Dear design office,

We build fenced welding cells for small steel fabricators and want our own six-axis arc welding robot, floor-standing, at 300 a year. Our customers weld frames and brackets on two tables, one of them behind the robot, so it must turn at least 150° each way. Many of them work two shifts.

It needs a reach of 1600 mm from the vertical axis to the wrist centre, and 6 kg at a tool flange to ISO 9409-1-40-4-M6. From the floor up, the axes should run at 150, 160, 170, 340, 340 and 520°/s. It should come back to a taught point within ±0.1 mm.

Floor space is short: the robot's feet and all its controls must stand inside 700 x 700 mm. Complete with wire it may weigh 260 kg at most, so that a small workshop crane can set it down. The supply is single-phase 220 V, 3 kW.

The welding power source stays in its own cabinet, and its hose pack brings current and gas. The robot carries a 15 kg spool of 1.2 mm wire (up to 300 mm across, 103 wide, 50 bore) and our 350 A air-cooled torch, which has a 36 mm shank. The torch will touch the work now and then: allow 150 N sideways on its body. Somebody will also pull on its cable, with 100 N.

There will be spatter, grinding dust and the odd hose-down, so the arm must be sealed to IP65. Stops and operating modes must follow ISO 10218-1 and IEC 60204-1.

We are a machine builder with a fabrication and machining shop. We won't commission hard tooling for large parts, and fitters assemble by hand with ordinary tools.

Regards,
Production manager, welding cells

# The design

**Where the weight may sit**

Reach and payload fix most of this machine. The worst static case is close to the arm stretched level with 6 kg on it. The shoulder should hold as little as possible, so I first decide what rides where.

A full spool is 15.7 kg. On the elbow, 640 mm out, it would cost 15.7 x 9.81 x 0.64 = 99 N m. It goes on the turret instead, and only the feeder rides on the elbow. Leaving the wire drive on the turret too would mean pushing wire through a liner along the whole arm.

The controls could have a cabinet beside the robot, but 450 mm of pedestal plus about 400 mm of cabinet breaks the 700 mm limit. So the pedestal is the cabinet: a welded frame of 35 and 30 mm square tube, 450 square and 395 high, on feet that spread to 620. A 12 mm top plate carries the arm. The drives, controller and safety module sit on one tray that slides in from the rear.

**Making up 1600 mm**

The shoulder stands 150 forward of the waist, the lower arm is 640, and the wrist is 800 out and 125 up from the elbow: 150 + 640 + √(800² + 125²) = 1600.

I estimate 22 kg for the lower arm, 22 for elbow and feeder, 7 for the forearm and 2 for the wrist. The shoulder then holds (22 x 0.32 + 22 x 0.64 + 7 x 1.2 + 8 x 1.44) x 9.81 = 403 N m with the wrist bent down. Straight out, the payload adds 6 N m. A cycloidal reducer rated at 412 N m would have almost nothing to spare there, and a dipped forearm and the cables take the sum to about 441. So J2 has the next larger size, 121:1 and rated at 600. Its flange of 167 makes the lower arm's root 184 wide.

The lower arm could be a fork round both joints, but that needs a second bearing at each. I hang it on one side, on the reducers' own bearings, so both joint faces are machined in one set-up. It is a hollow box, 104 x 63 at mid-length with 7 mm walls. The drive limits the shoulder's peak to 1029 N m, which gives 1029 / 56.3 cm³ = 18 MPa in bending, against a yield of 250 or more, so stiffness governs, and ductile iron suits it.

**Speeds and reducers**

Backlash at the joint becomes error at the torch, so J1 to J3 have cycloidal reducers and J4 to J6 strain wave units. At the asked speeds the motors turn at about 2830, 3230, 3050, 4720, 5670 and 4330 rpm, against limits of 5000 for the large ones and 6000 for the small. At the waist, 3.18 N m x 113 = 360 N m before losses, for 280 rated. At the shoulder, 4.77 x 121 = 577 for 460. At the elbow, 2.39 x 107.7 = 257 for 167.

The waist needs its centre free for cables. Its motor therefore stands behind the axis and drives a hollow reducer through a 25:87 gear pair. A stationary tube of 44 bore keeps the grease off the cables. The controller stops the waist at 170°, and a lug meets a buffered stop about 1.5° later.

**The roll joint tips**

J4 looks easy in torque: 0.32 x 50 x 40/24 = 27 N m before losses, for 16 rated. Tilt is what sizes it. I estimate 345 N m when J3 pulls at its peak, and the hollow size 20 unit's bearing allows 187. A 60 x 90 x 13 crossed roller bearing in the same bore takes the larger share. I put that at 200 N m, of 300 allowed in service and 24.3 kN x 74.2 mm / 2 = 902 at rest, and the unit's at 145. How the two really share the load is an estimate still to be tested.

**Two motors across the forearm**

A J6 motor in line with the flange would need 95 mm for itself and 28 for its reducer, and I have 105 from wrist centre to flange. Both wrist motors therefore lie across the forearm, 99 and 151.5 mm behind the wrist. Belts run in the fork's two cheeks. J6's drive crosses the wrist on a shaft and turns down through a mitre pair, so bending J5 also turns J6, and the controller corrects for it.

A hollow wrist would carry the torch cable inside, but the cross shaft and mitre gears fill that space. The cable runs outside, through a ring on a 10 mm stay. With it fitted, the controller must hold J4 to J6 to less than their bare ranges.

**Cables that twist**

One hybrid cable per motor carries power, brake and encoder. Through the waist they have 0.6 m of free length: 170° / 0.6 = 283° a metre, and they are rated for 360. The wrist leads have 0.61 m through J4, or 295° a metre, and unplug behind the elbow's rear cover. The upper arm's cables loop outside J2 and J3 in a 28 mm conduit. At J3 = -125° I expect its bend to close to about 55 mm radius, so it must be a type good for 50 in motion. Welding current and gas go straight to the feeder's rear wall. A laminate pad and an acetal plate keep the live wire drive off the arm.

**Made 300 times a year**

Sand casting needs only patterns and core boxes, and gives hollow links with bosses where I want them. The base is grey iron, turned all over. Turret and lower arm are ductile iron; elbow, forearm and wrist body are A356 aluminium, because their weight hangs on the shoulder. Castings get about 1 to 1.5° of draft and 2 to 3 mm of stock on machined faces. Sheet and plate are laser-cut and folded, except for the feeder's hood, which is punched for its louvres. Only the two motor caps are moulded; they are small and draw straight off the tool. Motors, reducers, bearings, drives, wire drive and torch are bought.

Covers sit on 1.5 mm closed-cell foam. The mill leaves a 1 mm collar round each screw, so the screws clamp metal or plastic on metal and the foam is squeezed by a third.

**Stopping it**

A safety module reads the stop button, pendant, mode key and cell guard in two channels. Every stop removes the welder's enable at once and ramps the axes down. After 0.8 s the brakes fall and torque is cut. A stop button also drops two contactors in series.

**Building and service**

The frame is welded and coated first. Base, waist reducer and turret go on as one unit, bolted from inside the pedestal. Then come the shoulder drive, lower arm, elbow, forearm with its wrist, and the welding equipment. The wired tray slides in after that, and door and rear panel close the pedestal. J1 to J3 have grease ports on both sides, so new grease drives out the old without opening a joint.

**What holds, and what is thin**

- Reach: met, 1600 mm.
- Payload 6 kg: not shown yet. J2 has 4% to spare on estimated masses, which must be weighed; above 460 N m the lower arm must be lightened. With the load at the flange, the shoulder holds 409 N m, and with its centre 50 mm further out 412. With the forearm dipped some 20° the elbow and feeder, whose weight I put 0.13 m above J3, lean forward and add 22 x 9.81 x 0.13 x sin 20° = 10. I allow 3 kg for cables: 3 x 9.81 x 0.64 = 19. That makes 441 of J2's 460, where a 412 N m reducer would be 29 short. J5's 10 N m also asks that the load's centre lies within about 50 mm of the flange: 6 x 9.81 x 0.155 = 9.1 N m. The 0.9 left carries the wrist's own 2 kg only if its centre is within 45 mm of J5, which has to be worked out.
- Flange: met, Ø40 bolt circle with four M6.
- Speeds: to be tested under load. All six motors can turn fast enough, J5's with the least to spare at 5670 of 6000 rpm, but J2 to J6 run above their motors' rated 3000 rpm there.
- Turn: met, 170° each way.
- Repeatability ±0.1 mm: to be tested. The waist gears have 0.16 mm of backlash, and 0.16 / 65.25 / 32.54 x 1600 = 0.12 mm at full reach. The reducer's own lost motion comes on top: one arc minute is 0.47 mm. The controller must therefore approach taught points from one side.
- Floor: met, 620 square.
- Mass: estimated at 146 + 60 + 23 = 229 kg, to be weighed.
- Supply: 220 V is met. The motors' ratings add up to 3.55 kW, so 3 kW depends on the working cycle: to be tested. Above it, the controller must soften the accelerations.
- Spool and torch shank: met. On the 50 mm hub a spool 103 wide leaves 15 mm of thread for the 12 mm nut, the wire inlet sits 180 out from its axis, and the torch clamp is bored 36.
- Cable pull: to be tested. The 10 mm stay holds: 100 N x 292 mm gives 297 MPa, and 42CrMo4 yields at some 900 once quenched and tempered, which its drawing must call for. The laminate pad that grips it could split between its layers, so the 5 mm above and below the hole must be worked out.
- Torch knock: the bracket holds, with 150 x 203 / 900 = 34 MPa of 5052-H32's 190. J5 does not: 150 N x 0.328 m = 49 N m against its 36 N m peak. A push along y loads J4 just as hard, and its peak is 34. The torch's sprung collision switch must give way first, below 34 / 0.328 = 103 N, and that is to be tested. The buyer must say whether their torch does; if not, it needs a breakaway mount.
- IP65: not met at the feeder, whose louvres let in dust and water. Before release its hood must be closed and sit on a gasket, which the model doesn't have yet. Two things have to be worked out for that: a seat that presses the gasket all round, as the hood only slips over the end walls with a gap, and how the wire drive then sheds its heat. The rest of the arm is to be tested.
- Two-shift life: to be tested.
- Stop and mode standards: not met yet. The stop and mode functions are to be tested, and ISO 10218-1 also wants provision for stops or limiting devices at J2 and J3; the model has a stop at J1 only, so they must be added.
- 300 a year: the processes suit it; not costed.
- Hand assembly: planned for hex keys, spanners, a rivet-nut tool and a small press; the reach to each screw is to be tried.

design.py (build123d, millimetres) builds the pieces and their assembly, and ends with product, the parts list, where each made piece names the folder of its shop programs. Its other words: bodies: what moves as one, the first standing still; joins: how the copies of a body hold; joints: a tree, each at 0 in the pose drawn; stops: copies that meet at the end of a range; couples: gears, screws, belts and cables; cables: drawn only; order: each copy with the way it comes from, and how far; show: about six seconds of the product at work; stands: false if it is held, hung or bolted down; mounted: what a wall, door or bench holds; bends: pressed aside as the other moves; yearly: how many are made in a year; spec: the ratings, loads, sizes and flows of such a product; drives: what moves each axis; tools: tool points with their payload. Part 1 of 7:

FILE: design.py
"""Six-axis arc welding robot, reach 1600, payload 6 kg, on a pedestal that holds its controller."""

import math
from functools import cache
from typing import NamedTuple

from build123d import *


# ---------------------------------------------------------------- kinds of feature

WAYS = {"+X": (1, 0, 0), "-X": (-1, 0, 0), "+Y": (0, 1, 0), "-Y": (0, -1, 0), "+Z": (0, 0, 1), "-Z": (0, 0, -1)}
PITCH = {3: 0.5, 4: 0.7, 5: 0.8, 6: 1, 8: 1.25, 10: 1.5, 12: 1.75, 32: 1.5}
TAP_DRILL = {3: 2.5, 4: 3.3, 5: 4.2, 6: 5, 8: 6.8, 10: 8.5, 12: 10.2, 32: 30.5}
CLEAR = {3: 3.4, 4: 4.5, 5: 5.5, 6: 6.6, 8: 9, 10: 11, 12: 13.5}
HEAD = {3: (5.5, 2.5), 4: (7, 3), 5: (8.5, 4), 6: (10, 5), 8: (13, 6), 10: (16, 8), 12: (18, 10)}  # ISO 4762: across, key
PILOT_PITCHES = 3  # a blind thread is drilled this much deeper
POINT = 0.3  # height of a drill's point, in diameters
REAM_STOCK = 0.2
LEAD_IN = 0.5
DRAFT = 1.5
UP = (Align.CENTER, Align.CENTER, Align.MIN)
DOWN = (Align.CENTER, Align.CENTER, Align.MAX)


def face(way, level=0, point=(0, 0)):
    """The plane that looks along way, at that level of its axis; point gives the two other coordinates in the order x, y, z."""
    origin = list(point)
    origin.insert("XYZ".index(way[1]), level)
    return Plane(tuple(origin), x_dir=(0, 1, 0) if way[1] == "X" else (1, 0, 0), z_dir=WAYS[way])


def polar(r, angle, centre=(0, 0)):
    return centre[0] + r * math.cos(math.radians(angle)), centre[1] + r * math.sin(math.radians(angle))


def ring(pcd, count, start=0, centre=(0, 0)):
    return [polar(pcd / 2, start + 360 * k / count, centre) for k in range(count)]


def clusters(pcd, start, spread):
    """Three groups of screws, as between the crankshafts of a cycloidal reducer."""
    return [polar(pcd / 2, start + 120 * k + turn) for k in range(3) for turn in spread]


def grid(across, along):
    return [(a, b) for a in across for b in along]


class Holes(NamedTuple):
    """Like holes in the face that looks along way. kind: through, blind, ream (through), dowel (reamed, blind), tap (blind) or tap through; sink: a counterbore's diameter and depth; cone: a countersink's diameter."""

    way: str
    level: float
    points: list
    d: float
    depth: float
    kind: str = "through"
    sink: tuple = (0, 0)
    cone: float = 0

    def seats(self, lift=0):
        """Where the screws bear, lift above the face or the counterbore's floor."""
        return [face(self.way, self.level, p).offset(lift - self.sink[1]).location for p in self.points]

    def drilled(self):
        """Diameter of the drill, and the depth of its full diameter."""
        if self.kind == "tap":
            return TAP_DRILL[self.d], self.depth + PILOT_PITCHES * PITCH[self.d]
        if self.kind in ("ream", "dowel"):
            return round(self.d - REAM_STOCK, 1), self.depth + 0.5 * (self.kind == "dowel")
        return TAP_DRILL[self.d] if self.kind == "tap through" else self.d, self.depth

    def threads(self):
        return [{"male": False, "d": self.d, "pitch": PITCH[self.d], "from": tuple(at.position), "to": tuple((at * Pos(0, 0, -self.depth)).position)} for at in self.seats()]


class Bore(NamedTuple):
    """A stepped bore with a lead-in: steps are (diameter, depth from the mouth), widest first."""

    way: str
    level: float
    centre: tuple
    steps: list
    lead_in: float = LEAD_IN


class Turned(NamedTuple):
    """A turned shape along z: outside and inside are (diameter, from z, to z), rising; a step with two diameters is a cone."""

    outside: list
    inside: list = []
    edge: float = LEAD_IN

    def outline(self):
        """The half section as (r, z), counter-clockwise, with its outer corners chamfered."""
        corners = []
        for steps, order in ((self.outside, 1), (self.inside or [(0, self.outside[0][1], self.outside[-1][2])], -1)):
            side = [p for d, z0, z1 in steps for p in zip(((d[0] / 2, d[1] / 2) if isinstance(d, tuple) else (d / 2, d / 2)), (z0, z1))]
            corners += [p for k, p in enumerate(side) if k == 0 or p != side[k - 1]][::order]
        points = []
        for a, b, c in zip(corners[-1:] + corners, corners, corners[1:] + corners[:1]):
            before, after = (Vector(b) - Vector(a)).normalized(), (Vector(c) - Vector(b)).normalized()
            if b[0] > 0 and before.cross(after).Z > 0.99 and min(math.dist(a, b), math.dist(b, c)) > 2 * self.edge > 0:
                points += [tuple(Vector(b) - before * self.edge)[:2], tuple(Vector(b) + after * self.edge)[:2]]
            else:
                points.append(b)
        return points


class Servo(NamedTuple):
    """An AC servo with brake and absolute encoder, with the usual flange of its frame size."""

    frame: float
    corner: float  # diameter over the flange's corners
    length: float
    pilot: float
    pcd: float
    screw: int
    flange: float
    shaft: float
    reach: float  # of the shaft, from the flange


class Cycloid(NamedTuple):
    """A cycloidal reducer. Its flange seats on z = 0, its spigot lies below, and its output looks up."""

    flange_d: float
    flange: float
    body: float
    spigot: float
    out_d: float
    out_z: float
    bore: float
    screw: int
    screws: list
    out_screw: int
    out_screws: list
    ratio: float
    gap: float = 0.3  # round the carrier: a seal's lip, or an open way for the grease


# ---------------------------------------------------------------- axes

TOP = 395  # the pedestal's top above the floor
SHOULDER_X, SHOULDER_Z = 150, 323  # J2 from the foot of J1
ARM = 640  # J2 to J3
OFFSET = 125  # J3 to J4
FOREARM = 800  # J3 to the wrist centre
FLANGE = 105  # wrist centre to the tool flange
SEAM = -100  # y of the seats of the J2 and J3 reducers

AT_BASE = Pos(0, 0, TOP)
AT_SHOULDER = AT_BASE * Pos(SHOULDER_X, 0, SHOULDER_Z)
AT_ELBOW = AT_SHOULDER * Pos(0, 0, ARM)
AT_ROLL = AT_ELBOW * Pos(0, 0, OFFSET)
AT_WRIST = AT_ROLL * Pos(FOREARM, 0, 0)

# ---------------------------------------------------------------- motors, reducers and belts

J1_MOTOR = Servo(80, 105, 138, 70, 90, 5, 8, 19, 38)
J2_MOTOR = Servo(100, 135, 172, 95, 115, 8, 10, 19, 45)
J3_MOTOR = Servo(80, 105, 124, 70, 90, 5, 8, 19, 38)
SMALL_MOTOR = Servo(40, 53, 95, 30, 46, 4, 6, 8, 21)  # J4, J5 and J6: the short pattern of the 100 W frame
MOTOR_SPIGOT = 2.5
STATOR_SHARE, BRAKE_SHARE = 0.56, 0.8  # where stator and brake end, of a motor's length
KEY_W, KEY_TOP, KEY_LENGTH = 6, 12, 18  # DIN 6885 key in a 19 shaft; its top from the axis
KEYWAY_TOP = 12.3
FLAT = 3.5  # the flat of an 8 shaft, from its axis
PLAY = 0.04  # of pilots and spigots, off the shaft
DIAMOND_LAND, DIAMOND_W, DIAMOND_PLAY = 0.2, 0.8, 0.01  # a diamond pin's head, in diameters: width of a land, width over the flanks, play
DIAMOND_PRESS = 0.02  # its shank is r6 in a hole H7, so that it can't turn

J1_REDUCER = Cycloid(222, 18, 182, 16, 150, 54, 67, 8, ring(208, 8, 22.5), 12, clusters(120, 0, (-12, 12)), 32.54, 3)
J2_REDUCER = Cycloid(167, 16, 138, 18, 116, 40, 32, 6, ring(153, 12, 15), 8, clusters(88, 30, (-21, 0, 21)), 121)
J3_REDUCER = Cycloid(133, 14, 113, 26, 94, 36, 32, 5, ring(123, 16, 11.25), 8, clusters(70, 90, (-16, 16)), 107.66)
OUT_STEP = 7  # a carrier stands this far out of its case
CORD, GROOVE_W, GROOVE_DEPTH = 2, 2.8, 1.5  # O-rings on the spigots and in the carriers

MODULE, GEAR_TEETH, PINION_TEETH, BACKLASH = 1.5, 87, 25, 0.08
J1_MOTOR_AT = (-MODULE * (GEAR_TEETH + PINION_TEETH) / 2, 0)
GEAR_Z, GEAR_FACE, SHAFT_SEAT = 110, 16, 20
PINION_PROUD, PINION_WASHER = 0.5, 3  # the pinion stands past the shaft's end, so that the washer clamps it on the shoulder
PINION_FACE = SHAFT_SEAT + PINION_PROUD
SLEEVE_D, SLEEVE_BORE, SLEEVE_FLANGE, SLEEVE_PILOT = 66, 52, 88, 60  # the J1 reducer's hollow input
GEAR = Turned([(MODULE * (GEAR_TEETH + 2), 0, GEAR_FACE)], [(SLEEVE_PILOT, 0, GEAR_FACE)])
GEAR_HOLES = Holes("+Z", GEAR_FACE, ring(75, 6), CLEAR[5], GEAR_FACE)
PINION = Turned([(MODULE * (PINION_TEETH + 2), 0, PINION_FACE)], [(J1_MOTOR.shaft + 0.02, 0, PINION_FACE)])

# The forearm with its payload asks 91 N m of tilt when still, 143 at the rated torque of J3 and 345 at its peak. Two crossed roller bearings share
# the peak by their stiffness: 145 on the J4 unit's, which allows 187 in service, and 200 on the forearm's own, which allows 300 (902 at rest):
CROSSED_D = 60  # bore
CROSSED_OD = 90  # outer diameter
CROSSED_B = 13  # width
CROSSED_PITCH = 74.2  # rollers' circle
CROSSED_ROLLER = 4.9  # roller diameter, about
CROSSED_SEAM = 90  # diameter at which the split shows
J4_BEARING = (CROSSED_D, CROSSED_OD, CROSSED_B)
ROLL_FLANGE_D, ROLL_FLANGE, ROLL_BODY, ROLL_SPIGOT, ROLL_BACK_D, ROLL_DEPTH = 90, 7, 70, 18, 54, 28.5  # hollow strain wave unit, size 20
ROLL_OUT_D, ROLL_OUT_Z, ROLL_IN_D, ROLL_IN_Z, ROLL_BORE, ROLL_SHAFT = 64, 23, 32, -35.5, 21, 26
ROLL_SCREWS, ROLL_OUT_SCREWS, ROLL_IN_SCREWS = ring(82, 12), ring(52, 12), ring(26.5, 6)
WAVE_FLANGE_D, WAVE_FLANGE, WAVE_BODY, WAVE_BODY_Z = 70, 5, 52, 20  # short strain wave unit, size 14, hat type, for J5 and J6
WAVE_OUT_D, WAVE_OUT_Z, WAVE_PILOT = 32, 23, 10
WAVE_SCREWS, WAVE_OUT_SCREWS, WAVE_DOWELS = ring(61, 8, 22.5), ring(17, 6), ring(26, 2, 30)
WAVE_BEARINGS = {"front": ((8, 16, 5), -WAVE_FLANGE), "rear": ((8, 12, 3.5), 10)}  # of the input shaft: sizes, z
J4_RATIO, J5_RATIO, J6_RATIO = 50, 100, 50

BELT_PITCH, BELT_W, BELT_BACK, BELT_LAND, BELT_TOOTH = 3, 6, 0.8, 0.38, 0.85  # HTD 3M
SMALL_TEETH, LARGE_TEETH = 24, 40
PULLEY_HUB_D, PULLEY_HUB, PULLEY_W, PULLEY_RIM = 16, 6, 9, 1
PULLEY_FROM = SMALL_MOTOR.reach - PULLEY_HUB - PULLEY_W  # the hub's end from a motor's flange
BELT_FROM = SMALL_MOTOR.reach - PULLEY_W / 2  # the belt's middle from a motor's flange
J4_CENTRES, J5_CENTRES, J6_CENTRES = 41.3, 99, 151.5  # belts 180, 270 and 375 long
MITRE_TEETH, MITRE_R, MITRE_BACK, MITRE_FRONT = 24, 12, 25, 10  # module 1; back and front from the cones' apex
MITRE_SHIM = 0.2  # chosen on the bench, to set the mesh
PLATE, SLIDE = 4, 4  # motor plates, and how far they slide to tighten a belt
SMALL_THREADS = Holes("+Z", PLATE, ring(SMALL_MOTOR.pcd, 2, 45), SMALL_MOTOR.screw, PLATE, "tap through")
GASKET, GASKET_GAP = 1.5, 1  # closed-cell nitrile foam, 35 kPa at a squeeze of a quarter
COLLAR_D = {3: 6, 4: 7}  # by thread: covers and caps are screwed down on collars as high as the gasket's gap
COVER = 3
NUT_HOLE, NUT_BODY, NUT_NECK, NUT_L, NUT_THREAD, NUT_HEAD_D, NUT_HEAD = 7, 6.9, 5.6, 12, 5.5, 10, 1  # blind rivet nut M5 with a flat head
NECK_FLATS = {16: 14, 20: 18, 22: 20, 30: 27, 40: 36}  # a fitting that is twisted in use has two flats on its neck and in its hole: thread, across the flats
NECK_PLAY = 0.4

# ---------------------------------------------------------------- pedestal

BOX, POST, POST_R, RAIL, RAIL_R, TUBE_WALL = 450, 35, 5, 30, 4, 3
TOP_PLATE, FOOT_PLATE, RAIL_Z = 12, 12, 75
POST_AT = (BOX - POST) / 2
SPAN = BOX - 2 * POST
OPENING_Z, OPENING_TOP = RAIL_Z + RAIL, TOP - TOP_PLATE - RAIL
PANEL, PANEL_H, PANEL_Z = 2, OPENING_TOP - OPENING_Z, (OPENING_Z + OPENING_TOP) / 2
PANEL_AT = POST_AT + RAIL / 2 - RAIL_R  # outer face of the welded panels
FOOT, FOOT_R, FOOT_AT, ANCHOR_D, ANCHORS = 124, 16, 248, 14, (0, 35)
GUSSET, GUSSET_L, GUSSET_H, GUSSET_TIP = 8, 66, 68, 4
FLOOR, FLOOR_Z = 3, 96
HARNESS_HOLE = 50
CABLE_D = {"J1": 12, "J2": 12, "J3": 10, "J4": 8, "J5": 8, "J6": 8, "torch": 4}
WAIST_LANES = {"J1": (-6.5, 8.5), "J2": (6.5, 8.5), "J3": (-11.5, -2.5), "J4": (12, -1.5), "J5": (7, -9.5), "J6": (-3, -11), "torch": (1, -2)}
CLIP_AT, CLIP_BORE, CLIP_BAND, CLIP_W, CLIP_TAB = (-100, 150), 34, 2, 15, 28  # holds the fixed end of the waist's loop
BASE_SCREWS, BASE_DOWELS, DOWEL_D, DOWEL_L, DOWEL_OUT = ring(236, 8, 22.5), ring(236, 2, 90), 8, 20, 8  # one round pin and one diamond pin
EYE_THREADS = Holes("+Z", TOP_PLATE, grid((-POST_AT, POST_AT), (-POST_AT, POST_AT)), 10, TOP_PLATE, "tap through")
PLATE_HOLES = Holes("-Z", 0, BASE_SCREWS, CLEAR[10], TOP_PLATE)
PLATE_DOWELS = Holes("+Z", TOP_PLATE, BASE_DOWELS, DOWEL_D, TOP_PLATE, "ream")
GRILLE, GRILLE_T, FAN, FAN_T, FAN_HOLE, FAN_SCREWS = 134, 9, 120, 25, 114, grid((-52.5, 52.5), (-52.5, 52.5))
INLET_AT, OUTLET_AT = (-99, 36), (-99, 36)  # on their panels, seen from outside
LAMP_AT, LAMP_D = (145, -89), 12
STOP_AT, STOP_D = (110, 85), 22  # emergency stop on the far panel
MODE_AT, MODE_D, MODE_BLOCK = (45, 85), 22, (38, 40, 34)  # the key that chooses teaching or automatic, beside it
SWITCH_NECK, BLOCK_GAP, BLOCK_SCREW = 22, 6, 7  # a rotary switch's neck; its contacts stand this far behind the sheet, with a set screw this far along them
REAR_SOCKETS = ("Pendant socket", "Welder socket", "Guard socket", "Release socket")
REAR_FITTINGS = {name: (20, (140 - 65 * k, 75)) for k, name in enumerate(("Mains gland", *REAR_SOCKETS))}
EARTH_AT = (160, -20)
STUD_L, STUD_FLANGE, TOP_STUD, DOOR_STUD = 10, 1, (-165, -120), (99, 50)  # earth studs inside the top plate and the door
REAR_W, REAR_H, REAR_SCREWS = SPAN + 26, PANEL_H + 2 * (RAIL - RAIL_R), (-160, 0, 160)  # the screwed-on connector panel
REAR_SHIFT = (POST - RAIL) / 2  # its rails lie flush with the posts, and their welds are ground flat
REAR_SEAL, REAR_SEAL_W, REAR_SEAL_INSIDE = 1.5, 6, (SPAN + 2 * POST_R, PANEL_H + 2 * RAIL_R)  # foam; the rivet nuts' heads limit its squeeze to a third
REAR_NUTS = Holes("-Y", -RAIL / 2, grid(REAR_SCREWS, (0,)), NUT_HOLE, TUBE_WALL)
DOOR, DOOR_R, DOOR_LIP, DOOR_GAP, DOOR_FACE = 1.5, 1.5, 20.5, 3, -222
DOOR_W, DOOR_H = SPAN - 2 * DOOR_GAP, PANEL_H - 2 * DOOR_GAP
PIVOT_X, PIVOT_DEPTH, PIVOT_D, PIVOT_L, DOOR_OPENS = 177, 9, 8, 6, 110  # hidden pivots
LOCK_AT, LOCK_D, LOCK_W, LOCK_H, LOCK_SCREWS = (-152, -10), 16, 20, 76, 56
ISOLATOR_AT, ISOLATOR_D, ISOLATOR_BLOCK = (8, 88), 16, (44, 44, 42)
DOOR_STOP, DOOR_STOP_W, DOOR_STOP_H, DOOR_STOP_LAP = 3, 18, 13, OPENING_Z - FLOOR_Z - FLOOR  # a frame behind the whole opening
DOOR_STOP_DEPTH = RAIL / 2 - POST_AT - DOOR_FACE
DOOR_SEAL, DOOR_SEAL_W = 12, 12  # foam on that frame; the door's lips sink a quarter into it
SILL_NUT = Holes("+Z", RAIL / 2, [(PIVOT_X, DOOR_FACE + PIVOT_DEPTH + POST_AT)], NUT_HOLE, TUBE_WALL)
LINTEL_NUT = SILL_NUT._replace(way="-Z", level=-RAIL / 2)

TRAY, TRAY_W, TRAY_L, TRAY_Y, SPACER = 4, 366, 364, 4, 7  # the controller
TRAY_Z = FLOOR_Z + FLOOR + NUT_HEAD + SPACER + TRAY
TRAY_SCREWS, TRAY_RESTS = grid((-172, 172), (-166, -30)), grid((-150, 150), (160,))  # the tray slides in from the rear
EAR, EAR_T = 12, 2
UNITS = {  # width, length, height, places
    "Large servo drive": (55, 150, 150, [(-132.5 + 62 * k, 95) for k in range(3)]),
    "Small servo drive": (40, 150, 130, [(46 + 47 * k, 95) for k in range(3)]),
    "Breaker": (36, 56, 70, [(-138, -132)]),
    "Mains filter": (45, 56, 45, [(-138, -45)]),
    "Contactor": (45, 56, 80, [(-89, -132), (-89, -45)]),
    "Power supply": (40, 140, 95, [(-42, -88)]),
    "Controller": (45, 140, 110, [(5, -88)]),
    "Safety module": (22.5, 120, 100, [(44, -88)]),
    "Encoder battery": (70, 30, 30, [(112, -148)]),
}
TERMINAL = 10  # height of the plugs on these units
BOARD_W, BOARD_L, BOARD, BOARD_AT, BOARD_LIFT = 100, 110, 1.6, (112, -62), 10
BOARD_HOLES = grid((-45, 0, 45), (-50, 50))
BOARD_PLUGS = {"supply": (-37, -40), "release": (-4, -40), "controller": (21, -40), "safety": (39, -40), **{f"J{k + 1}": (-35 + 14 * k, 40) for k in range(6)}}
UNIT_THREADS = Holes("+Z", TRAY, [(x, y + side * (length + EAR) / 2) for _, length, _, spots in UNITS.values() for x, y in spots for side in (-1, 1)], 4, TRAY, "tap through")
EARTH_THREAD = Holes("+Z", TRAY, [(-172, -105), *[(x, 1.5) for name, (*_, spots) in UNITS.items() if "drive" in name for x, _ in spots]], 4, TRAY, "tap through")  # the tray's own, and one for each drive
BOARD_THREADS = Holes("+Z", TRAY, [(BOARD_AT[0] + x, BOARD_AT[1] + y) for x, y in BOARD_HOLES], 3, TRAY, "tap through")

# ---------------------------------------------------------------- base and turret (z from the pedestal's top)

DRUM_D, DRUM_H, DRUM_BORE, DRUM_FLOOR = 280, 100, 240, 30
DRUM_SEAL = (230, 260, 15)
TUBE_D, TUBE_BORE, TUBE_SEAL = 50, 44, (50, 62, 7)
J1_SEAT = 80
CARRIER_Z = J1_SEAT - J1_REDUCER.out_z
BASE = Turned([(DRUM_D, 0, DRUM_H)], [(TUBE_D + 8, 0, 4), (TUBE_D, 4, CARRIER_Z), (J1_REDUCER.out_d, CARRIER_Z, DRUM_FLOOR), (DRUM_BORE, DRUM_FLOOR, DRUM_H - DRUM_SEAL[2]), (DRUM_SEAL[1], DRUM_H - DRUM_SEAL[2], DRUM_H)], 1)
CARRIER_HOLES = Holes("-Z", 0, J1_REDUCER.out_screws, CLEAR[12], CARRIER_Z, sink=(20, 13))
BASE_THREADS = Holes("-Z", 0, BASE_SCREWS, 10, 21, "tap")
BASE_DOWEL_HOLES = Holes("-Z", 0, BASE_DOWELS, DOWEL_D, 14, "dowel")
# The J1 stop stands in a slot behind the drum. Its buffers take a slow overrun. At full speed its free end yields at 10 kN,
# takes the arm's 184 J in 19 mm, and is renewed
BUFFER_W, BUFFER_T, BUFFER_Z, BUFFER_TOP, BUFFER_FLAT = 16, 26, 20, 116, -135
BUFFER_RELIEF, DRUM_FLAT, BUFFER_PLAY = (70, 12), -139, 0.2
BUFFER_THREADS = Holes("-X", BUFFER_FLAT, [(0, 30), (0, 58)], 6, 9.5, "tap")
BUFFER_HOLES = Holes("-X", BUFFER_FLAT - BUFFER_T, BUFFER_THREADS.points, CLEAR[6], BUFFER_T, sink=(11, 9))
BUMPER_D, BUMPER_H, BUMPER_STUD = 12, 5, 6
BUMPER_THREAD = Holes("+Y", BUFFER_W / 2, [(-154, 109)], 4, BUFFER_W, "tap through")

DISC_Z, DECK_Z, DECK_TOP = 102, 134, 150
CABLE_TUBE = Turned([(TUBE_D + 6, 1, 4), (TUBE_D + 0.05, 4, CARRIER_Z), ((TUBE_D + 0.05, TUBE_D - PLAY), CARRIER_Z, CARRIER_Z + 2), (TUBE_D - PLAY, CARRIER_Z + 2, DECK_TOP - 7)], [(TUBE_BORE, 1, DECK_TOP - 7)])
DISC = [(0, 72), (118, 72), (118, 94), (144, 99), (144, 112), (137, 115), (136, 146), (0, 152)]  # as cast: radius, z
DISC_EDGE = 11
CHAMBER_D = 222  # the J1 gears run in here
LUG = (140, 160, 99, 116, 9)  # x from and to, z from and to, half width
MOTOR_BOX, MOTOR_BOX_TOP = (-153, 70, -64, 64, 36), 215  # x from and to, y from and to, corner radius
MOTOR_WELL = (-139, 14, -50, 50, 22)
NECK = [(140, 0, 128, -76, 66, 40), (176, 8, 126, -72, 62, 36), (212, 22, 142, -72, 60, 34), (248, 44, 176, -72, 58, 32), (284, 64, 196, -72, 56, 30), (320, 76, 200, -72, 54, 30)]  # z, then as MOTOR_BOX
TURRET_WALL, NECK_BLEND, BLEND = 12, 16, 6
RIBS_X, RIB, RIB_Y = (28, 76), 12, -96
RIB_TOPS = (212, 270)
BARREL_D, BARREL_BORE, BARREL_END = 180, 156, 70
J2_AT = (SHOULDER_X, SHOULDER_Z)
J2_MOTOR_Y, J1_MOTOR_Z = -62, 146
STOCK = 3  # on machined faces of the castings
GLAND_THREAD, GLAND_BORE, CONDUIT_D = 32, 28.5, 28  # the conduit's bore is 23
TURRET_GLAND, TURRET_GLAND_Y, TURRET_GLAND_BOSS = (-22, 186), -84, 50
SPOOL_PAD, SPOOL_PAD_Y, SPOOL_PAD_SIZE = (-50, 184), 72, (96, 40)
J1_BORE = Bore("-Z", J1_SEAT, (0, 0), [(J1_REDUCER.body, 24)], 1)
TUBE_SEAT = Bore("-Z", DECK_Z, (0, 0), [(TUBE_SEAL[1], TUBE_SEAL[2]), (TUBE_D + 2, DECK_TOP - DECK_Z + 1)])
J1_MOTOR_BORE = Bore("+Z", J1_MOTOR_Z, J1_MOTOR_AT, [(J1_MOTOR.pilot, 14)])
J1_MOTOR_PAD = (J1_MOTOR.frame + 4, 10)  # side, corner radius
J2_BORE = Bore("-Y", SEAM, J2_AT, [(J2_REDUCER.body, 26), (J2_MOTOR.pilot, J2_MOTOR_Y - SEAM)], 1)
J2_MOTOR_SEAT = Bore("+Y", J2_MOTOR_Y + STOCK, J2_AT, [(J2_MOTOR.corner + 5, STOCK)], 0)
J1_CASE_THREADS = Holes("-Z", J1_SEAT, J1_REDUCER.screws, 8, 14, "tap")
J1_MOTOR_THREADS = Holes("+Z", J1_MOTOR_Z, ring(J1_MOTOR.pcd, 4, 45, J1_MOTOR_AT), 5, 14, "tap")
J1_CAP_THREADS = Holes("+Z", MOTOR_BOX_TOP + GASKET_GAP, grid((-98, -16), (-57, 57)), 4, 10, "tap")
J2_CASE_THREADS = Holes("-Y", SEAM, [(x + SHOULDER_X, z + SHOULDER_Z) for x, z in J2_REDUCER.screws], 6, 16, "tap")
J2_MOTOR_THREADS = Holes("-Y", SEAM + J2_BORE.steps[0][1], ring(J2_MOTOR.pcd, 4, 45, J2_AT), 8, 12, "tap through")
J2_CAP_PCD = 166
J2_CAP_THREADS = Holes("+Y", BARREL_END + GASKET_GAP, ring(J2_CAP_PCD, 4, 0, J2_AT), 4, 10, "tap")
SPOOL_THREADS = Holes("+Y", SPOOL_PAD_Y, [(SPOOL_PAD[0] + x, SPOOL_PAD[1]) for x in (-30, 30)], 8, 13, "tap")
TURRET_GLAND_HOLE = Holes("-Y", TURRET_GLAND_Y, [TURRET_GLAND], GLAND_THREAD, 36, "tap through")
# Each cycloidal reducer has a grease port on its output side and one on its motor side, so new grease drives the old out through it.
PLUG = 8
SUMP_GREASE = Holes("+Y", DRUM_D / 2, [(0, DRUM_FLOOR + 5)], PLUG, 22, "tap through")  # in, under the J1 reducer
J1_GREASE = Holes("-Y", -136, [(-23, 123)], PLUG, 30, "tap through")  # out, above it
J2_GREASE = Holes("-X", SHOULDER_X - 89, [(-78, SHOULDER_Z + 10)], PLUG, 23, "tap through")  # out, behind the J2 reducer
CAP_WALL, CAP_FLANGE, CAP_DRAFT = 2.5, 3, 1
J1_CAP, J1_CAP_H, J1_CAP_EDGE = (-152, 23, -63, 63, 35), 78, 20
J2_CAP_D, J2_CAP_H, J2_CAP_EDGE, CAP_NOTCH = 174, 47, 10, 10
SPOOL_AT, SPOOL_D, SPOOL_W, SPOOL_Y, SPINDLE_D = (-50, 305), 270, 100, 125, 50  # the hub also takes a spool S300 of ISO 544, 300 x 103
SPOOL_BRACKET, SPOOL_BRACKET_R = 10, 40
SPINDLE_SCREWS = ring(56, 3, 90)
WOUND_D, LINER_X, LINER_Y, LINER_ANGLE, HOLDER_W = 230, -180, SPOOL_Y + SPOOL_W / 2, 50, 32  # where the wire leaves the spool for its liner

# ---------------------------------------------------------------- lower arm (z from J2)

ARM_ROWS = [(0, 94, -181, -90), (80, 82, -194, -106), (160, 62, -205, -134), (240, 54, -210, -145), (320, 52, -211, -148), (400, 52, -209, -146), (480, 54, -201, -138), (560, 62, -185, -122), (640, 73, -167, -90)]  # z, half width, outer y, inner y
ARM_EDGE, ARM_INNER_EDGE, ARM_WALL = 15, 8, 7
ARM_FACE = SEAM - 2
ARM_HUBS = [(0, 91.5, -160), (ARM, 72, -154)]  # z, radius, y of the face in the window
ARM_WINDOWS = [(0, 70, 80, 40), (ARM, 49, ARM - 62, 36)]  # z and radius of each end of a teardrop
ARM_BORES = [Bore("+Y", ARM_FACE, (0, z), [(r.flange_d + 2, r.out_z - OUT_STEP + 1), (r.out_d, r.out_z - 2)], 1) for z, r in ((0, J2_REDUCER), (ARM, J3_REDUCER))]
ARM_HOLES = [Holes("-Y", y, [(a, z + b) for a, b in r.out_screws], CLEAR[8], SEAM - r.out_z - y, sink=(14, 8)) for (z, _, y), r in zip(ARM_HUBS, (J2_REDUCER, J3_REDUCER))]
GREASE_IN = (-8, 7)  # from a hub's axis, inside its carrier's O-ring
ARM_GREASE = [Holes("-Y", y, [(GREASE_IN[0], z + GREASE_IN[1])], PLUG, holes.depth, "tap through") for (z, _, y), holes in zip(ARM_HUBS, ARM_HOLES)]
CLAMPS = [(155, -192), (474, -185), (524, -180)]  # z, and y of the pad inside the arm
CLAMP_W, CLAMP_T, CLAMP_H, CLAMP_SCREWS, CLAMP_GRIP = 54, 16, 33, 42, 7
CLAMP_DEPTH = CONDUIT_D - 1.5  # the saddle squeezes the conduit on its pad
CLAMP_HOLES = [Holes("-Y", y - 22, grid((-CLAMP_SCREWS / 2, CLAMP_SCREWS / 2), (z,)), CLEAR[5], 22, sink=(10, 22 - CLAMP_GRIP)) for z, y in CLAMPS]
CLAMP_THREADS = Holes("-Y", 0, grid((-CLAMP_SCREWS / 2, CLAMP_SCREWS / 2), (0,)), 5, 11, "tap")
FLUTE_Z, FLUTE_L, FLUTE_W, FLUTE_Y = 320, 220, 22, -207
MARK_W, MARK_H, MARK_T = 9, 20, 0.6  # zero marks, each side of the J2 and J3 seams
MARK_SEAT, J2_MARK_X, J3_MARK_X, ROOT_MARK_X, ARM_MARK_X, ARM_MARK_Y = (30, 28, 5.5), 87, 67.5, 91, 71, -116
ARM_FLATS = 92  # half the width over the flats that the lower hub is gripped by

# ---------------------------------------------------------------- elbow and feeder (from J3)

ELBOW_D, ELBOW_BORE, ELBOW_END, ELBOW_HALF = 141, 114, 82, 55
ELBOW_SIDE = [(-102, 182), (-102, 60), (-68, 52), (-44, 8), (58, -8), (82, 62), (97, 74), (97, 182)]  # as cast: x, z
ELBOW_ROOM = [(-87, 170), (-87, 69), (-60, 61), (-36, 20), (52, 20), (52, 60), (42, 78), (42, 170)]
ELBOW_WALL, ELBOW_EDGE, ELBOW_BLEND = 7, 11, 10
ELBOW_REAR, ELBOW_TOP, ELBOW_FRONT = -97, 179, 98
ROLL_BOSS, J4_SEAT, J4_SEAL = 104, 56, (70, 85, 8)
J3_MOTOR_Y = -48
ELBOW_GLAND, ELBOW_GLAND_Y, ELBOW_GLAND_BOSS = (-28, OFFSET), -75, 60
HATCH, HATCH_Z, HATCH_R = 84, 118, 8  # the rear opening
HATCH_COVER = (98, 110, 10)
J4_ANGLE = -55  # where the J4 motor lies round the axis
J4_MOTOR_AT = polar(J4_CENTRES, J4_ANGLE)
J4_POSTS, J4_POST_D = [(-12, -39), (33, 17)], 14
J4_PULLEY_X = J4_SEAT + ROLL_IN_Z + 2
J4_MOTOR_X = J4_PULLEY_X - PULLEY_W / 2 - BELT_FROM
J3_BORE = Bore("-Y", SEAM, (0, 0), [(J3_REDUCER.body, 40), (J3_MOTOR.pilot, J3_MOTOR_Y - SEAM)], 1)
J3_MOTOR_SEAT = Bore("+Y", J3_MOTOR_Y + STOCK, (0, 0), [(J3_MOTOR.corner + 3, STOCK)], 0)
J4_BORE = Bore("+X", ELBOW_FRONT, (0, OFFSET), [(J4_BEARING[1], ELBOW_FRONT - J4_SEAT), (ROLL_BODY, ELBOW_FRONT - J4_SEAT + ROLL_SPIGOT + 2)])
J3_CASE_THREADS = Holes("-Y", SEAM, J3_REDUCER.screws, 5, 15, "tap")
J3_MOTOR_THREADS = Holes("-Y", SEAM + J3_BORE.steps[0][1], ring(J3_MOTOR.pcd, 4, 45), 5, 12, "tap through")
J3_COVER_D = 137
J3_GASKET_BORE = 112  # leaves a web inside the collars
J3_COVER_THREADS = Holes("+Y", ELBOW_END + GASKET_GAP, ring(122, 6, 30), 3, 9, "tap")
J4_CASE_THREADS = Holes("+X", J4_SEAT, [(y, z + OFFSET) for y, z in ROLL_SCREWS], 3, 10, "tap")
J4_POST_THREADS = Holes("-X", J4_MOTOR_X + PLATE, [(y, z + OFFSET) for y, z in J4_POSTS], 4, 11, "tap")
HATCH_THREADS = Holes("-X", ELBOW_REAR - GASKET_GAP, grid((-32, 32), (HATCH_Z - 48, HATCH_Z + 48)), 4, 8, "tap")
ELBOW_GLAND_HOLE = Holes("-Y", ELBOW_GLAND_Y, [ELBOW_GLAND], GLAND_THREAD, 29, "tap through")
PAD_THREADS = Holes("+Z", ELBOW_TOP, grid((-62, 30), (-26, 26)), 6, 10, "tap through")
RISER = Bore("+Z", ELBOW_TOP, (ELBOW_GLAND[0], 0), [(20, 11)])  # the lead of the torch's collision switch
RISER_LANES = {"torch": (0, 0)}
J3_GREASE = Holes("-X", -72, [(-67, 0)], PLUG, 18, "tap through")  # grease out, behind the J3 reducer
HUB_X, HUB_FACE, HUB_PILOT, LINER_D = J4_SEAT + ROLL_OUT_Z, 112, 72, 20
J4_BEARING_X = HUB_X + 2
JOURNAL_END = J4_BEARING_X + J4_BEARING[2]
ROLL_SEAM = JOURNAL_END + 2 + J4_SEAL[2]  # the retainer's front
HUB_WEB, HUB_SPIGOT, HUB_SPIGOT_L, RING_SHOULDER, RETAINER_GAP, RING_NIP = 8, 40, 4, 81, 0.2, 0.3
LINER_BORE, LINER_FLARE, LINER_COLLAR = 17, (18.6, 5), JOURNAL_END - HUB_SPIGOT_L - 2  # the flare's mouth and length; the collar lies between journal and hub
LINER_ENDS = (J4_MOTOR_X + PLATE, HUB_FACE)
# Journal and hub clamp the bearing's inner ring, spacer and retainer its outer ring. The spacer is faced to suit its reducer within 0.01
J4_JOURNAL = Turned([(J4_SEAL[0], HUB_X - 2, J4_BEARING_X), (J4_BEARING[0] - 0.02, J4_BEARING_X, JOURNAL_END - RING_NIP)], [(ROLL_OUT_D, HUB_X - 2, HUB_X), (ROLL_SHAFT + 4, HUB_X, HUB_X + 2), (LINER_D + 0.1, HUB_X + 2, LINER_COLLAR), (HUB_SPIGOT, LINER_COLLAR, JOURNAL_END - RING_NIP)])
J4_SPACER = Turned([(J4_BEARING[1] - 0.1, J4_SEAT + ROLL_FLANGE, J4_BEARING_X)], [(ROLL_BODY + 4.3, J4_SEAT + ROLL_FLANGE, J4_BEARING_X - 1), (RING_SHOULDER, J4_BEARING_X - 1, J4_BEARING_X)], 0.3)
J4_RETAINER = Turned([(J4_BEARING[1] - PLAY, JOURNAL_END, ELBOW_FRONT + RETAINER_GAP), (ROLL_BOSS, ELBOW_FRONT + RETAINER_GAP, ROLL_SEAM)], [(RING_SHOULDER, JOURNAL_END, ROLL_SEAM - J4_SEAL[2]), (J4_SEAL[1], ROLL_SEAM - J4_SEAL[2], ROLL_SEAM)], 0.4)
J4_HUB = Turned([(HUB_SPIGOT - PLAY, JOURNAL_END - HUB_SPIGOT_L, JOURNAL_END), (J4_SEAL[0] - PLAY, JOURNAL_END, ROLL_SEAM + 1), (ROLL_BOSS, ROLL_SEAM + 1, HUB_FACE), (HUB_PILOT - PLAY, HUB_FACE, HUB_FACE + 3)], [(LINER_D + 0.2, JOURNAL_END - HUB_SPIGOT_L, JOURNAL_END + HUB_WEB), (62, JOURNAL_END + HUB_WEB, HUB_FACE + 3)])
J4_LINER = Turned(
    [(LINER_D - PLAY, LINER_ENDS[0], LINER_COLLAR), (LINER_D + 4, LINER_COLLAR, JOURNAL_END - HUB_SPIGOT_L), (LINER_D - PLAY, JOURNAL_END - HUB_SPIGOT_L, LINER_ENDS[1])],
    [((LINER_FLARE[0], LINER_BORE), LINER_ENDS[0], LINER_ENDS[0] + LINER_FLARE[1]), (LINER_BORE, LINER_ENDS[0] + LINER_FLARE[1], LINER_ENDS[1] - LINER_FLARE[1]), ((LINER_BORE, LINER_FLARE[0]), LINER_ENDS[1] - LINER_FLARE[1], LINER_ENDS[1])],
    0.3,
)
SPACER_HOLES = Holes("+Z", J4_BEARING_X, ROLL_SCREWS, CLEAR[3], J4_BEARING_X - J4_SEAT - ROLL_FLANGE, sink=(6, 4))
RETAINER_HOLES = Holes("+Z", ROLL_SEAM, ring(96, 12, 15), CLEAR[3], ROLL_SEAM - ELBOW_FRONT - RETAINER_GAP, sink=(6, 3))
RETAINER_THREADS = Holes("+X", ELBOW_FRONT, [(y, z + OFFSET) for y, z in RETAINER_HOLES.points], 3, 10, "tap")
JOURNAL_HOLES = Holes("+Z", JOURNAL_END - RING_NIP, ROLL_OUT_SCREWS, CLEAR[4], JOURNAL_END - RING_NIP - HUB_X)
ROOT_SCREWS = ring(93, 12, 15)
HUB_HOLES = Holes("+Z", JOURNAL_END + HUB_WEB, ROLL_OUT_SCREWS, CLEAR[4], HUB_WEB)
HUB_THREADS = Holes("+Z", HUB_FACE, ROOT_SCREWS, 4, HUB_FACE - ROLL_SEAM - 1, "tap through")

# The wrist motors' leads are clamped in the forearm and on a bridge behind the elbow's cover, and plug into that bridge. Places are y and z from J4
LEAD_LANES = {"J5": 4.1, "J6": -4.1}
LEAD_SLOT, LEAD_T, LEAD_W, LEAD_CAP, LEAD_R = (16.6, 7), 10, 38, 8, 2  # the slot squeezes both leads by an eighth
BRIDGE_X, BRIDGE_ARM, BRIDGE_Y, BRIDGE_Z = -62, 11, (-41, -20), (-48, 34)
BRIDGE_LUG, LUG_L, LUG_SEAT = (-56, -29, -19, 5, 5), 15, (-41.5, -22, -26, 12, 5.5)  # y from and to, z from and to, corner radius
LEAD_CAP_HOLES = Holes("+Y", LEAD_CAP, grid((-13.5, 13.5), (LEAD_T / 2,)), CLEAR[4], LEAD_CAP)
BRIDGE_THREADS = Holes("+Y", 0, LEAD_CAP_HOLES.points, 4, BRIDGE_ARM, "tap through")
BRIDGE_HOLES = Holes("-Z", 0, grid((-35,), (-13, -1)), CLEAR[4], LEAD_T)
LUG_THREADS = Holes("-X", BRIDGE_X, [(y, z + OFFSET) for y, z in BRIDGE_HOLES.points], 4, 10.5, "tap")
DRIVER_HOLES = Holes("+Z", ELBOW_TOP, [(BRIDGE_X - LEAD_T + x, y) for y, x in LEAD_CAP_HOLES.points], 8, 11)  # over the cap's screws; the feeder's pad shuts them
COUPLER_W, COUPLER_H, COUPLER_BACK, COUPLER_NOSE, COUPLER_Y = 13, 10, 8, 3, -30.5
COUPLERS_Z = {"Wrist": {"J5": -39, "J6": 25}, "Signal": {"J5": -25, "J6": 11}}  # phases and earth; encoder and brake
LEAD_PLUGS = {"Wrist": (9, 7), "Signal": (11, 6)}  # either passes the J4 liner beside the other motor's lead
PLUG_IN, PLUG_OUT, TAIL_D = 8, 7, 4  # a plug's length in and out of its socket; a lead ends in two tails

PAD_X, PAD_L, PAD_W, PAD, PAD_R = 5, 160, 90, 20, 8
FEEDER_X, FEEDER_Y, FEEDER_H, FEEDER_BEVEL = (-98, 106), (-85, 52), 151, 24
FEEDER_Z, FEEDER_SHEET, FEEDER_BEND, CHASSIS = ELBOW_TOP + PAD, 1.5, 1.5, 2
WIRE_Z = 79  # inlet, guides, rolls and torch socket lie on one line, this far above the feeder's underside
TAB_W, TAB_L, KNOBS_X = 40, 52, (-60, 68)
HOOD_SEAM, HOOD_NOTCH = -8, 34  # the hood's cheek laps the front wall up to this y, and clears the torch socket by this radius
LOUVRE, LOUVRES_X, LOUVRES_Z = (52, 10, 4), (-60, 4, 68), (20, 36, 94, 110)
SOCKET_D, WIRE_INLET_D = 40, 16
FEEDER_FITTINGS = {"Wire inlet": (WIRE_INLET_D, (0, WIRE_Z)), "Welding socket": (30, (-46, 98)), "Gas inlet": (12, (-8, 22)), "Feeder socket": (20, (27, 40))}  # on the rear wall: neck, y and z
FEEDER_SOCKETS = ("Welding socket", "Feeder socket")
PAD_HOLES, PAD_WASHER = Holes("+Z", PAD, PAD_THREADS.points, CLEAR[6], PAD, sink=(13, 11)), 1.6
CHASSIS_THREADS = Holes("+Z", PAD, grid((-42, 74), (-34, 34)), 5, 13, "tap")
STAY_D, STAY_FROM, STAY_KNEE, STAY_ANGLE, STAY_BEND = 10, 40, 96, 15, 25
RING_X, RING_D, RING_WALL, RING_L = 377, 40, 3, 25
RING_SCREWS = (-26, 26)  # its upper half comes off, to let the torch's cable in
STAY_HOLE = Holes("+X", PAD_X + PAD_L / 2, [(0, PAD / 2)], STAY_D + 0.1, PAD_X + PAD_L / 2 - STAY_FROM, "blind")
STAY_LOCK = Holes("+Z", PAD, [(STAY_FROM + 8, 0)], 4, PAD, "tap through")  # a long set screw pins the stay
STAY_PIN_HOLE = Holes("+Z", ELBOW_TOP + (PAD + STAY_D) / 2, STAY_LOCK.points, 4.2, STAY_D)
FEED_X, FEED_ROLLS, FEED_ROLL_D = 45, 44, 30
FEED_SCREWS, VALVE_AT, VALVE_SCREWS = [(8, 33), (48, 33)], (-82, -54), 36
INSULATOR, LIVE_HOLE = 4, 14  # the live wire drive stands on a plate, and its screws pass the chassis in wide holes
FEED_FOOT = CHASSIS + INSULATOR
FEED_THREADS = Holes("+Z", PAD, FEED_SCREWS, 4, 12, "tap")
VALVE_HOLES = [(VALVE_AT[0], VALVE_AT[1] + side * VALVE_SCREWS / 2) for side in (-1, 1)]

# ---------------------------------------------------------------- forearm, wrist and torch (from the wrist centre)

ROOT_X, ROOT_FLANGE = HUB_FACE - FOREARM, 7
TUBE_ROOT_D, TUBE_END_D, FOREARM_WALL = 81, 76, 6
CROTCH_X, CROTCH_R, SWELL_BLEND = -107, 39, 20
SWELL = [(-375, 30, 17, 12), (-308, 41, 23, 14), (-241, 49, 28, 15), (-174, 56, 35, 16), (CROTCH_X, 57, 36, 16)]  # x, half width, half height, corner radius
MOTOR_ROOM = [(-270, 24, 14, 8), (-225, 37, 23, 9), (-180, 40, 29, 9), (CROTCH_X, 40, 30, 9)]
CHEEK_R, CHEEK_IN, CHEEK_OUT, LEDGE, POCKET_R = 40, 41, 69, 48, 35.5
CHEEK_PAST = 5  # a cheek's rear arc is centred this far before its motor
CHEEKS = {"-Y": J5_CENTRES, "+Y": J6_CENTRES}
WRIST_COVER_R, COVER_BOSS_R = 38, 4.5
WINDOW = (46, 44, 6)  # a motor passes here
ENCODER_ROOM, ENCODER_Y = 36, 50  # a motor's encoder reaches into the far wall
SADDLE_X, SADDLE_H, SADDLE_PAD, SADDLE_GRIP = -244, 20, -24, 7  # the leads' clamp stands on a pad; it is screwed from below, and comes out with them through the J6 window
SADDLE_THREADS = Holes("+Y", 0, LEAD_CAP_HOLES.points, 4, 13, "tap")
SADDLE_FOOT = Holes("-Y", -SADDLE_H, grid((-6, 6), (LEAD_T / 2,)), 4, 10.5, "tap")
SADDLE_HOLES = Holes("-Z", SADDLE_PAD - 16, [(SADDLE_X + x, y) for y, x in SADDLE_FOOT.points], CLEAR[4], 16, sink=(8, 16 - SADDLE_GRIP))
PLATE_SCREWS = [(5, -27), (5, 27), (28, 0)]  # from a motor's axis
J5_BEARING, CROSS_BEARING = (40, 52, 7), (8, 16, 5)
ROOT_BORE = Bore("-X", ROOT_X, (0, 0), [(HUB_PILOT, 5)])
ROOT_HOLES, ROOT_COLLAR = Holes("-X", ROOT_X, ROOT_SCREWS, CLEAR[4], ROOT_FLANGE), 85
CHEEK_BORES = {way: Bore(way, WAYS[way][1] * LEDGE, (0, 0), [(WAVE_BODY, LEDGE - CHEEK_IN + 1)]) for way in CHEEKS}
J5_CASE_THREADS = Holes("-Y", -LEDGE, WAVE_SCREWS, 3, LEDGE - CHEEK_IN, "tap through")
PLATE_THREADS = {way: Holes(way, WAYS[way][1] * LEDGE, [(x - centres, z) for x, z in PLATE_SCREWS], 4, 10, "tap") for way, centres in CHEEKS.items()}

COVER_THREADS = {way: Holes(way, WAYS[way][1] * (CHEEK_OUT + GASKET_GAP), [*grid((-24, 31 - centres), (-33, 33)), (-28 - centres, 0)], 3, 8, "tap") for way, centres in CHEEKS.items()}

WRIST_R, WRIST_HALF, WRIST_BARREL_D, WRIST_END, WRIST_BLEND = 40, 39, 77, -61.5, 4
J5_OUT_Y, J6_SEAT, TRUNNION_Y, TRUNNION_D, TRUNNION_BOSS = WAVE_OUT_Z - LEDGE, -40, 40, 27, 44
J5_WALL = 7
J5_POCKET = Bore("-Y", -WRIST_HALF, (0, 0), [(WAVE_BODY + 2, WRIST_HALF + J5_OUT_Y - 2), (WAVE_OUT_D, WRIST_HALF + J5_OUT_Y)])
TRUNNION_BORE = Bore("+Y", TRUNNION_Y, (0, 0), [(TRUNNION_D, TRUNNION_Y - J5_OUT_Y - J5_WALL)])
J6_BORE = Bore("-Z", WRIST_END, (0, 0), [(WAVE_FLANGE_D, J6_SEAT - WRIST_END), (30, -WRIST_END - 4)])
J5_OUT_HOLES = Holes("-Y", J5_OUT_Y, WAVE_OUT_SCREWS, CLEAR[4], J5_WALL)
J5_DOWEL_D, J5_DOWEL_L, J5_DOWEL_PRESS = 3, 8, 0.03  # ISO 2338 h8: pressed into the wrist body with a stop punch, a slip fit in the reducer's H7 holes
J5_DOWEL_HOLES = Holes("-Y", J5_OUT_Y, [(x, -z) for x, z in WAVE_DOWELS], J5_DOWEL_D - J5_DOWEL_PRESS, 4.2, "dowel")
TRUNNION_THREADS = Holes("+Y", TRUNNION_Y, ring(33.5, 4, 45), 3, 8, "tap")
J6_CASE_THREADS = Holes("-Z", J6_SEAT, WAVE_SCREWS, 3, 7, "tap")
TRUNNION_END = TRUNNION_Y + J5_BEARING[2] + 3
CROSS_BEARINGS_Y = (MITRE_BACK, TRUNNION_END - CROSS_BEARING[2])
TRUNNION = Turned([(TRUNNION_D - PLAY, MITRE_BACK, TRUNNION_Y), (J5_BEARING[0] + 0.01, TRUNNION_Y, TRUNNION_END - 3), (TRUNNION_BOSS - 1, TRUNNION_END - 3, TRUNNION_END)], [(CROSS_BEARING[1], MITRE_BACK, MITRE_BACK + CROSS_BEARING[2]), (14, MITRE_BACK + CROSS_BEARING[2], CROSS_BEARINGS_Y[1]), (CROSS_BEARING[1], CROSS_BEARINGS_Y[1], TRUNNION_END)], 0.3)
TRUNNION_HOLES = Holes("+Z", TRUNNION_END, TRUNNION_THREADS.points, CLEAR[3], TRUNNION_END - TRUNNION_Y)
PULLEY_Y = LEDGE + PULLEY_FROM
CROSS_SHAFT = Turned([(CROSS_BEARING[0], MITRE_FRONT + 2, TRUNNION_END), (10, TRUNNION_END, PULLEY_Y), (CROSS_BEARING[0], PULLEY_Y, LEDGE + SMALL_MOTOR.reach - 0.5)], [], 0.3)
CROSS_FLATS = [(MITRE_BACK - 8, MITRE_BACK - 2), (PULLEY_Y + 0.5, PULLEY_Y + 6.5)]
NOSE_D, NOSE_CONE, NOSE_END, NOSE_SEAL = 52, -72, -93, (32, 42, 7)
NOSE_TOP, J6_OUT_Z = J6_SEAT - WAVE_FLANGE, J6_SEAT - WAVE_FLANGE - WAVE_OUT_Z
NOSE = Turned([(NOSE_D, NOSE_END, NOSE_CONE), ((NOSE_D, WRIST_BARREL_D), NOSE_CONE, WRIST_END - 3), (WRIST_BARREL_D, WRIST_END - 3, WRIST_END - 0.3), (WAVE_FLANGE_D - PLAY, WRIST_END - 0.3, NOSE_TOP)], [(NOSE_SEAL[1], NOSE_END, NOSE_END + NOSE_SEAL[2]), (NOSE_SEAL[0] + 3, NOSE_END + NOSE_SEAL[2], J6_OUT_Z + 2), (WAVE_BODY + 0.5, J6_OUT_Z + 2, NOSE_TOP)])
NOSE_HOLES = Holes("-Z", NOSE_CONE, WAVE_SCREWS, CLEAR[3], NOSE_TOP - NOSE_CONE, sink=(6, 8))
FLANGE_D, FLANGE_RECESS, FLANGE_PCD, FLANGE_PIN = 50, 25, 40, 6  # ISO 9409-1-40-4-M6
TOOL_FLANGE = Turned([(FLANGE_D, -FLANGE, NOSE_END - 1), (NOSE_SEAL[0] - PLAY, NOSE_END - 1, J6_OUT_Z), (WAVE_PILOT - PLAY, J6_OUT_Z, J6_OUT_Z + 2)], [(FLANGE_RECESS, -FLANGE, J6_OUT_Z - 8), (0, J6_OUT_Z - 8, J6_OUT_Z + 2)])
FLANGE_HOLES = Holes("+Z", J6_OUT_Z, WAVE_OUT_SCREWS, CLEAR[4], 8)
FLANGE_THREADS = Holes("-Z", -FLANGE, ring(FLANGE_PCD, 4, 45), 6, FLANGE + NOSE_END - 1, "tap through")
FLANGE_DOWEL = Holes("-Z", -FLANGE, [(FLANGE_PCD / 2, 0)], FLANGE_PIN, FLANGE + NOSE_END - 1, "ream")

BRACKET_Z, BRACKET, BRACKET_W, BRACKET_BEND, BRACKET_X, BRACKET_END = -125, 10, 54, 15, 80, -224
ADAPTER = Turned([(FLANGE_D, BRACKET_Z, -FLANGE), (FLANGE_RECESS - 0.1, -FLANGE, 4 - FLANGE)])
ADAPTER_HOLES = Holes("-Z", BRACKET_Z, FLANGE_THREADS.points, CLEAR[6], -FLANGE - BRACKET_Z)
ADAPTER_DOWEL = Holes("+Z", -FLANGE, FLANGE_DOWEL.points, FLANGE_PIN, 9, "dowel")
TORCH_X, TORCH_D, TORCH_TOP = 107, 36, -197
TORCH_CLAMP_Z, TORCH_CLAMP_H, TORCH_CLAMP_W, SPLIT, TORCH_CAP, TORCH_CAP_R = -211, 20, 60, 1, 14, 23  # saddle and cap
TORCH_CLAMP_THREADS = Holes("-X", BRACKET_X, grid((-17, 17), (4,)), 5, 12, "tap")
PINCH_HOLES = Holes("+X", TORCH_X + SPLIT / 2 + TORCH_CAP, grid((-25, 25), (0,)), CLEAR[5], TORCH_CAP)
PINCH_THREADS = Holes("+X", TORCH_X - SPLIT / 2, PINCH_HOLES.points, 5, 12, "tap")
PIN_D, PIN_L = 4, 12  # bracket and saddle each sit on a round pin and a diamond pin, and a round one clocks the torch
BRACKET_DOWELS = Holes("-Z", BRACKET_Z, grid((0,), (-18, 18)), PIN_D, PIN_L / 2, "dowel")
SADDLE_DOWELS = Holes("-X", BRACKET_X, grid((-10, 10), (-5,)), PIN_D, PIN_L / 2, "dowel")
TORCH_KEY = Holes("-X", BRACKET_X, [(0, 0)], PIN_D, TORCH_X - TORCH_D / 2 - BRACKET_X + 0.5, "ream")
NECK_D, NECK_FROM, NECK_KNEE, NECK_R, NECK_ANGLE, NECK_RUN, NOZZLE_D, NOZZLE_L = 15, -328, -345, 70, 31, 40, 20, 66
GRIP_RIBS, SHELL_SCREWS = (-314, -306, -298), (-90, 0)  # on the torch's body: z of its ribs, and where round it its two screws lie

# J2 and J3 have zero plates. The other axes have a pair of drilled marks across their seams
ZERO_MARKS = {
    piece: Holes(way, level, [at], 2, 1, "blind")
    for piece, way, level, at in (
        ("Base", "+Y", DRUM_D / 2, (0, DRUM_H - 4)),
        ("Turret", "+Y", DISC[3][0], (0, DISC_Z + 4)),
        ("J4 retainer", "+X", ROLL_BOSS / 2, (0, ROLL_SEAM - 3)),
        ("J4 hub", "+X", ROLL_BOSS / 2, (0, ROLL_SEAM + 4)),
        ("Forearm", "+Z", CHEEK_R, (0, CHEEK_IN + 4)),
        ("Wrist body", "+Z", WRIST_R, (0, WRIST_HALF - 3)),
        ("Nose", "-X", -NOSE_D / 2, (0, NOSE_END + 3)),
        ("Tool flange", "-X", -FLANGE_D / 2, (0, NOSE_END - 4)),
    )
}
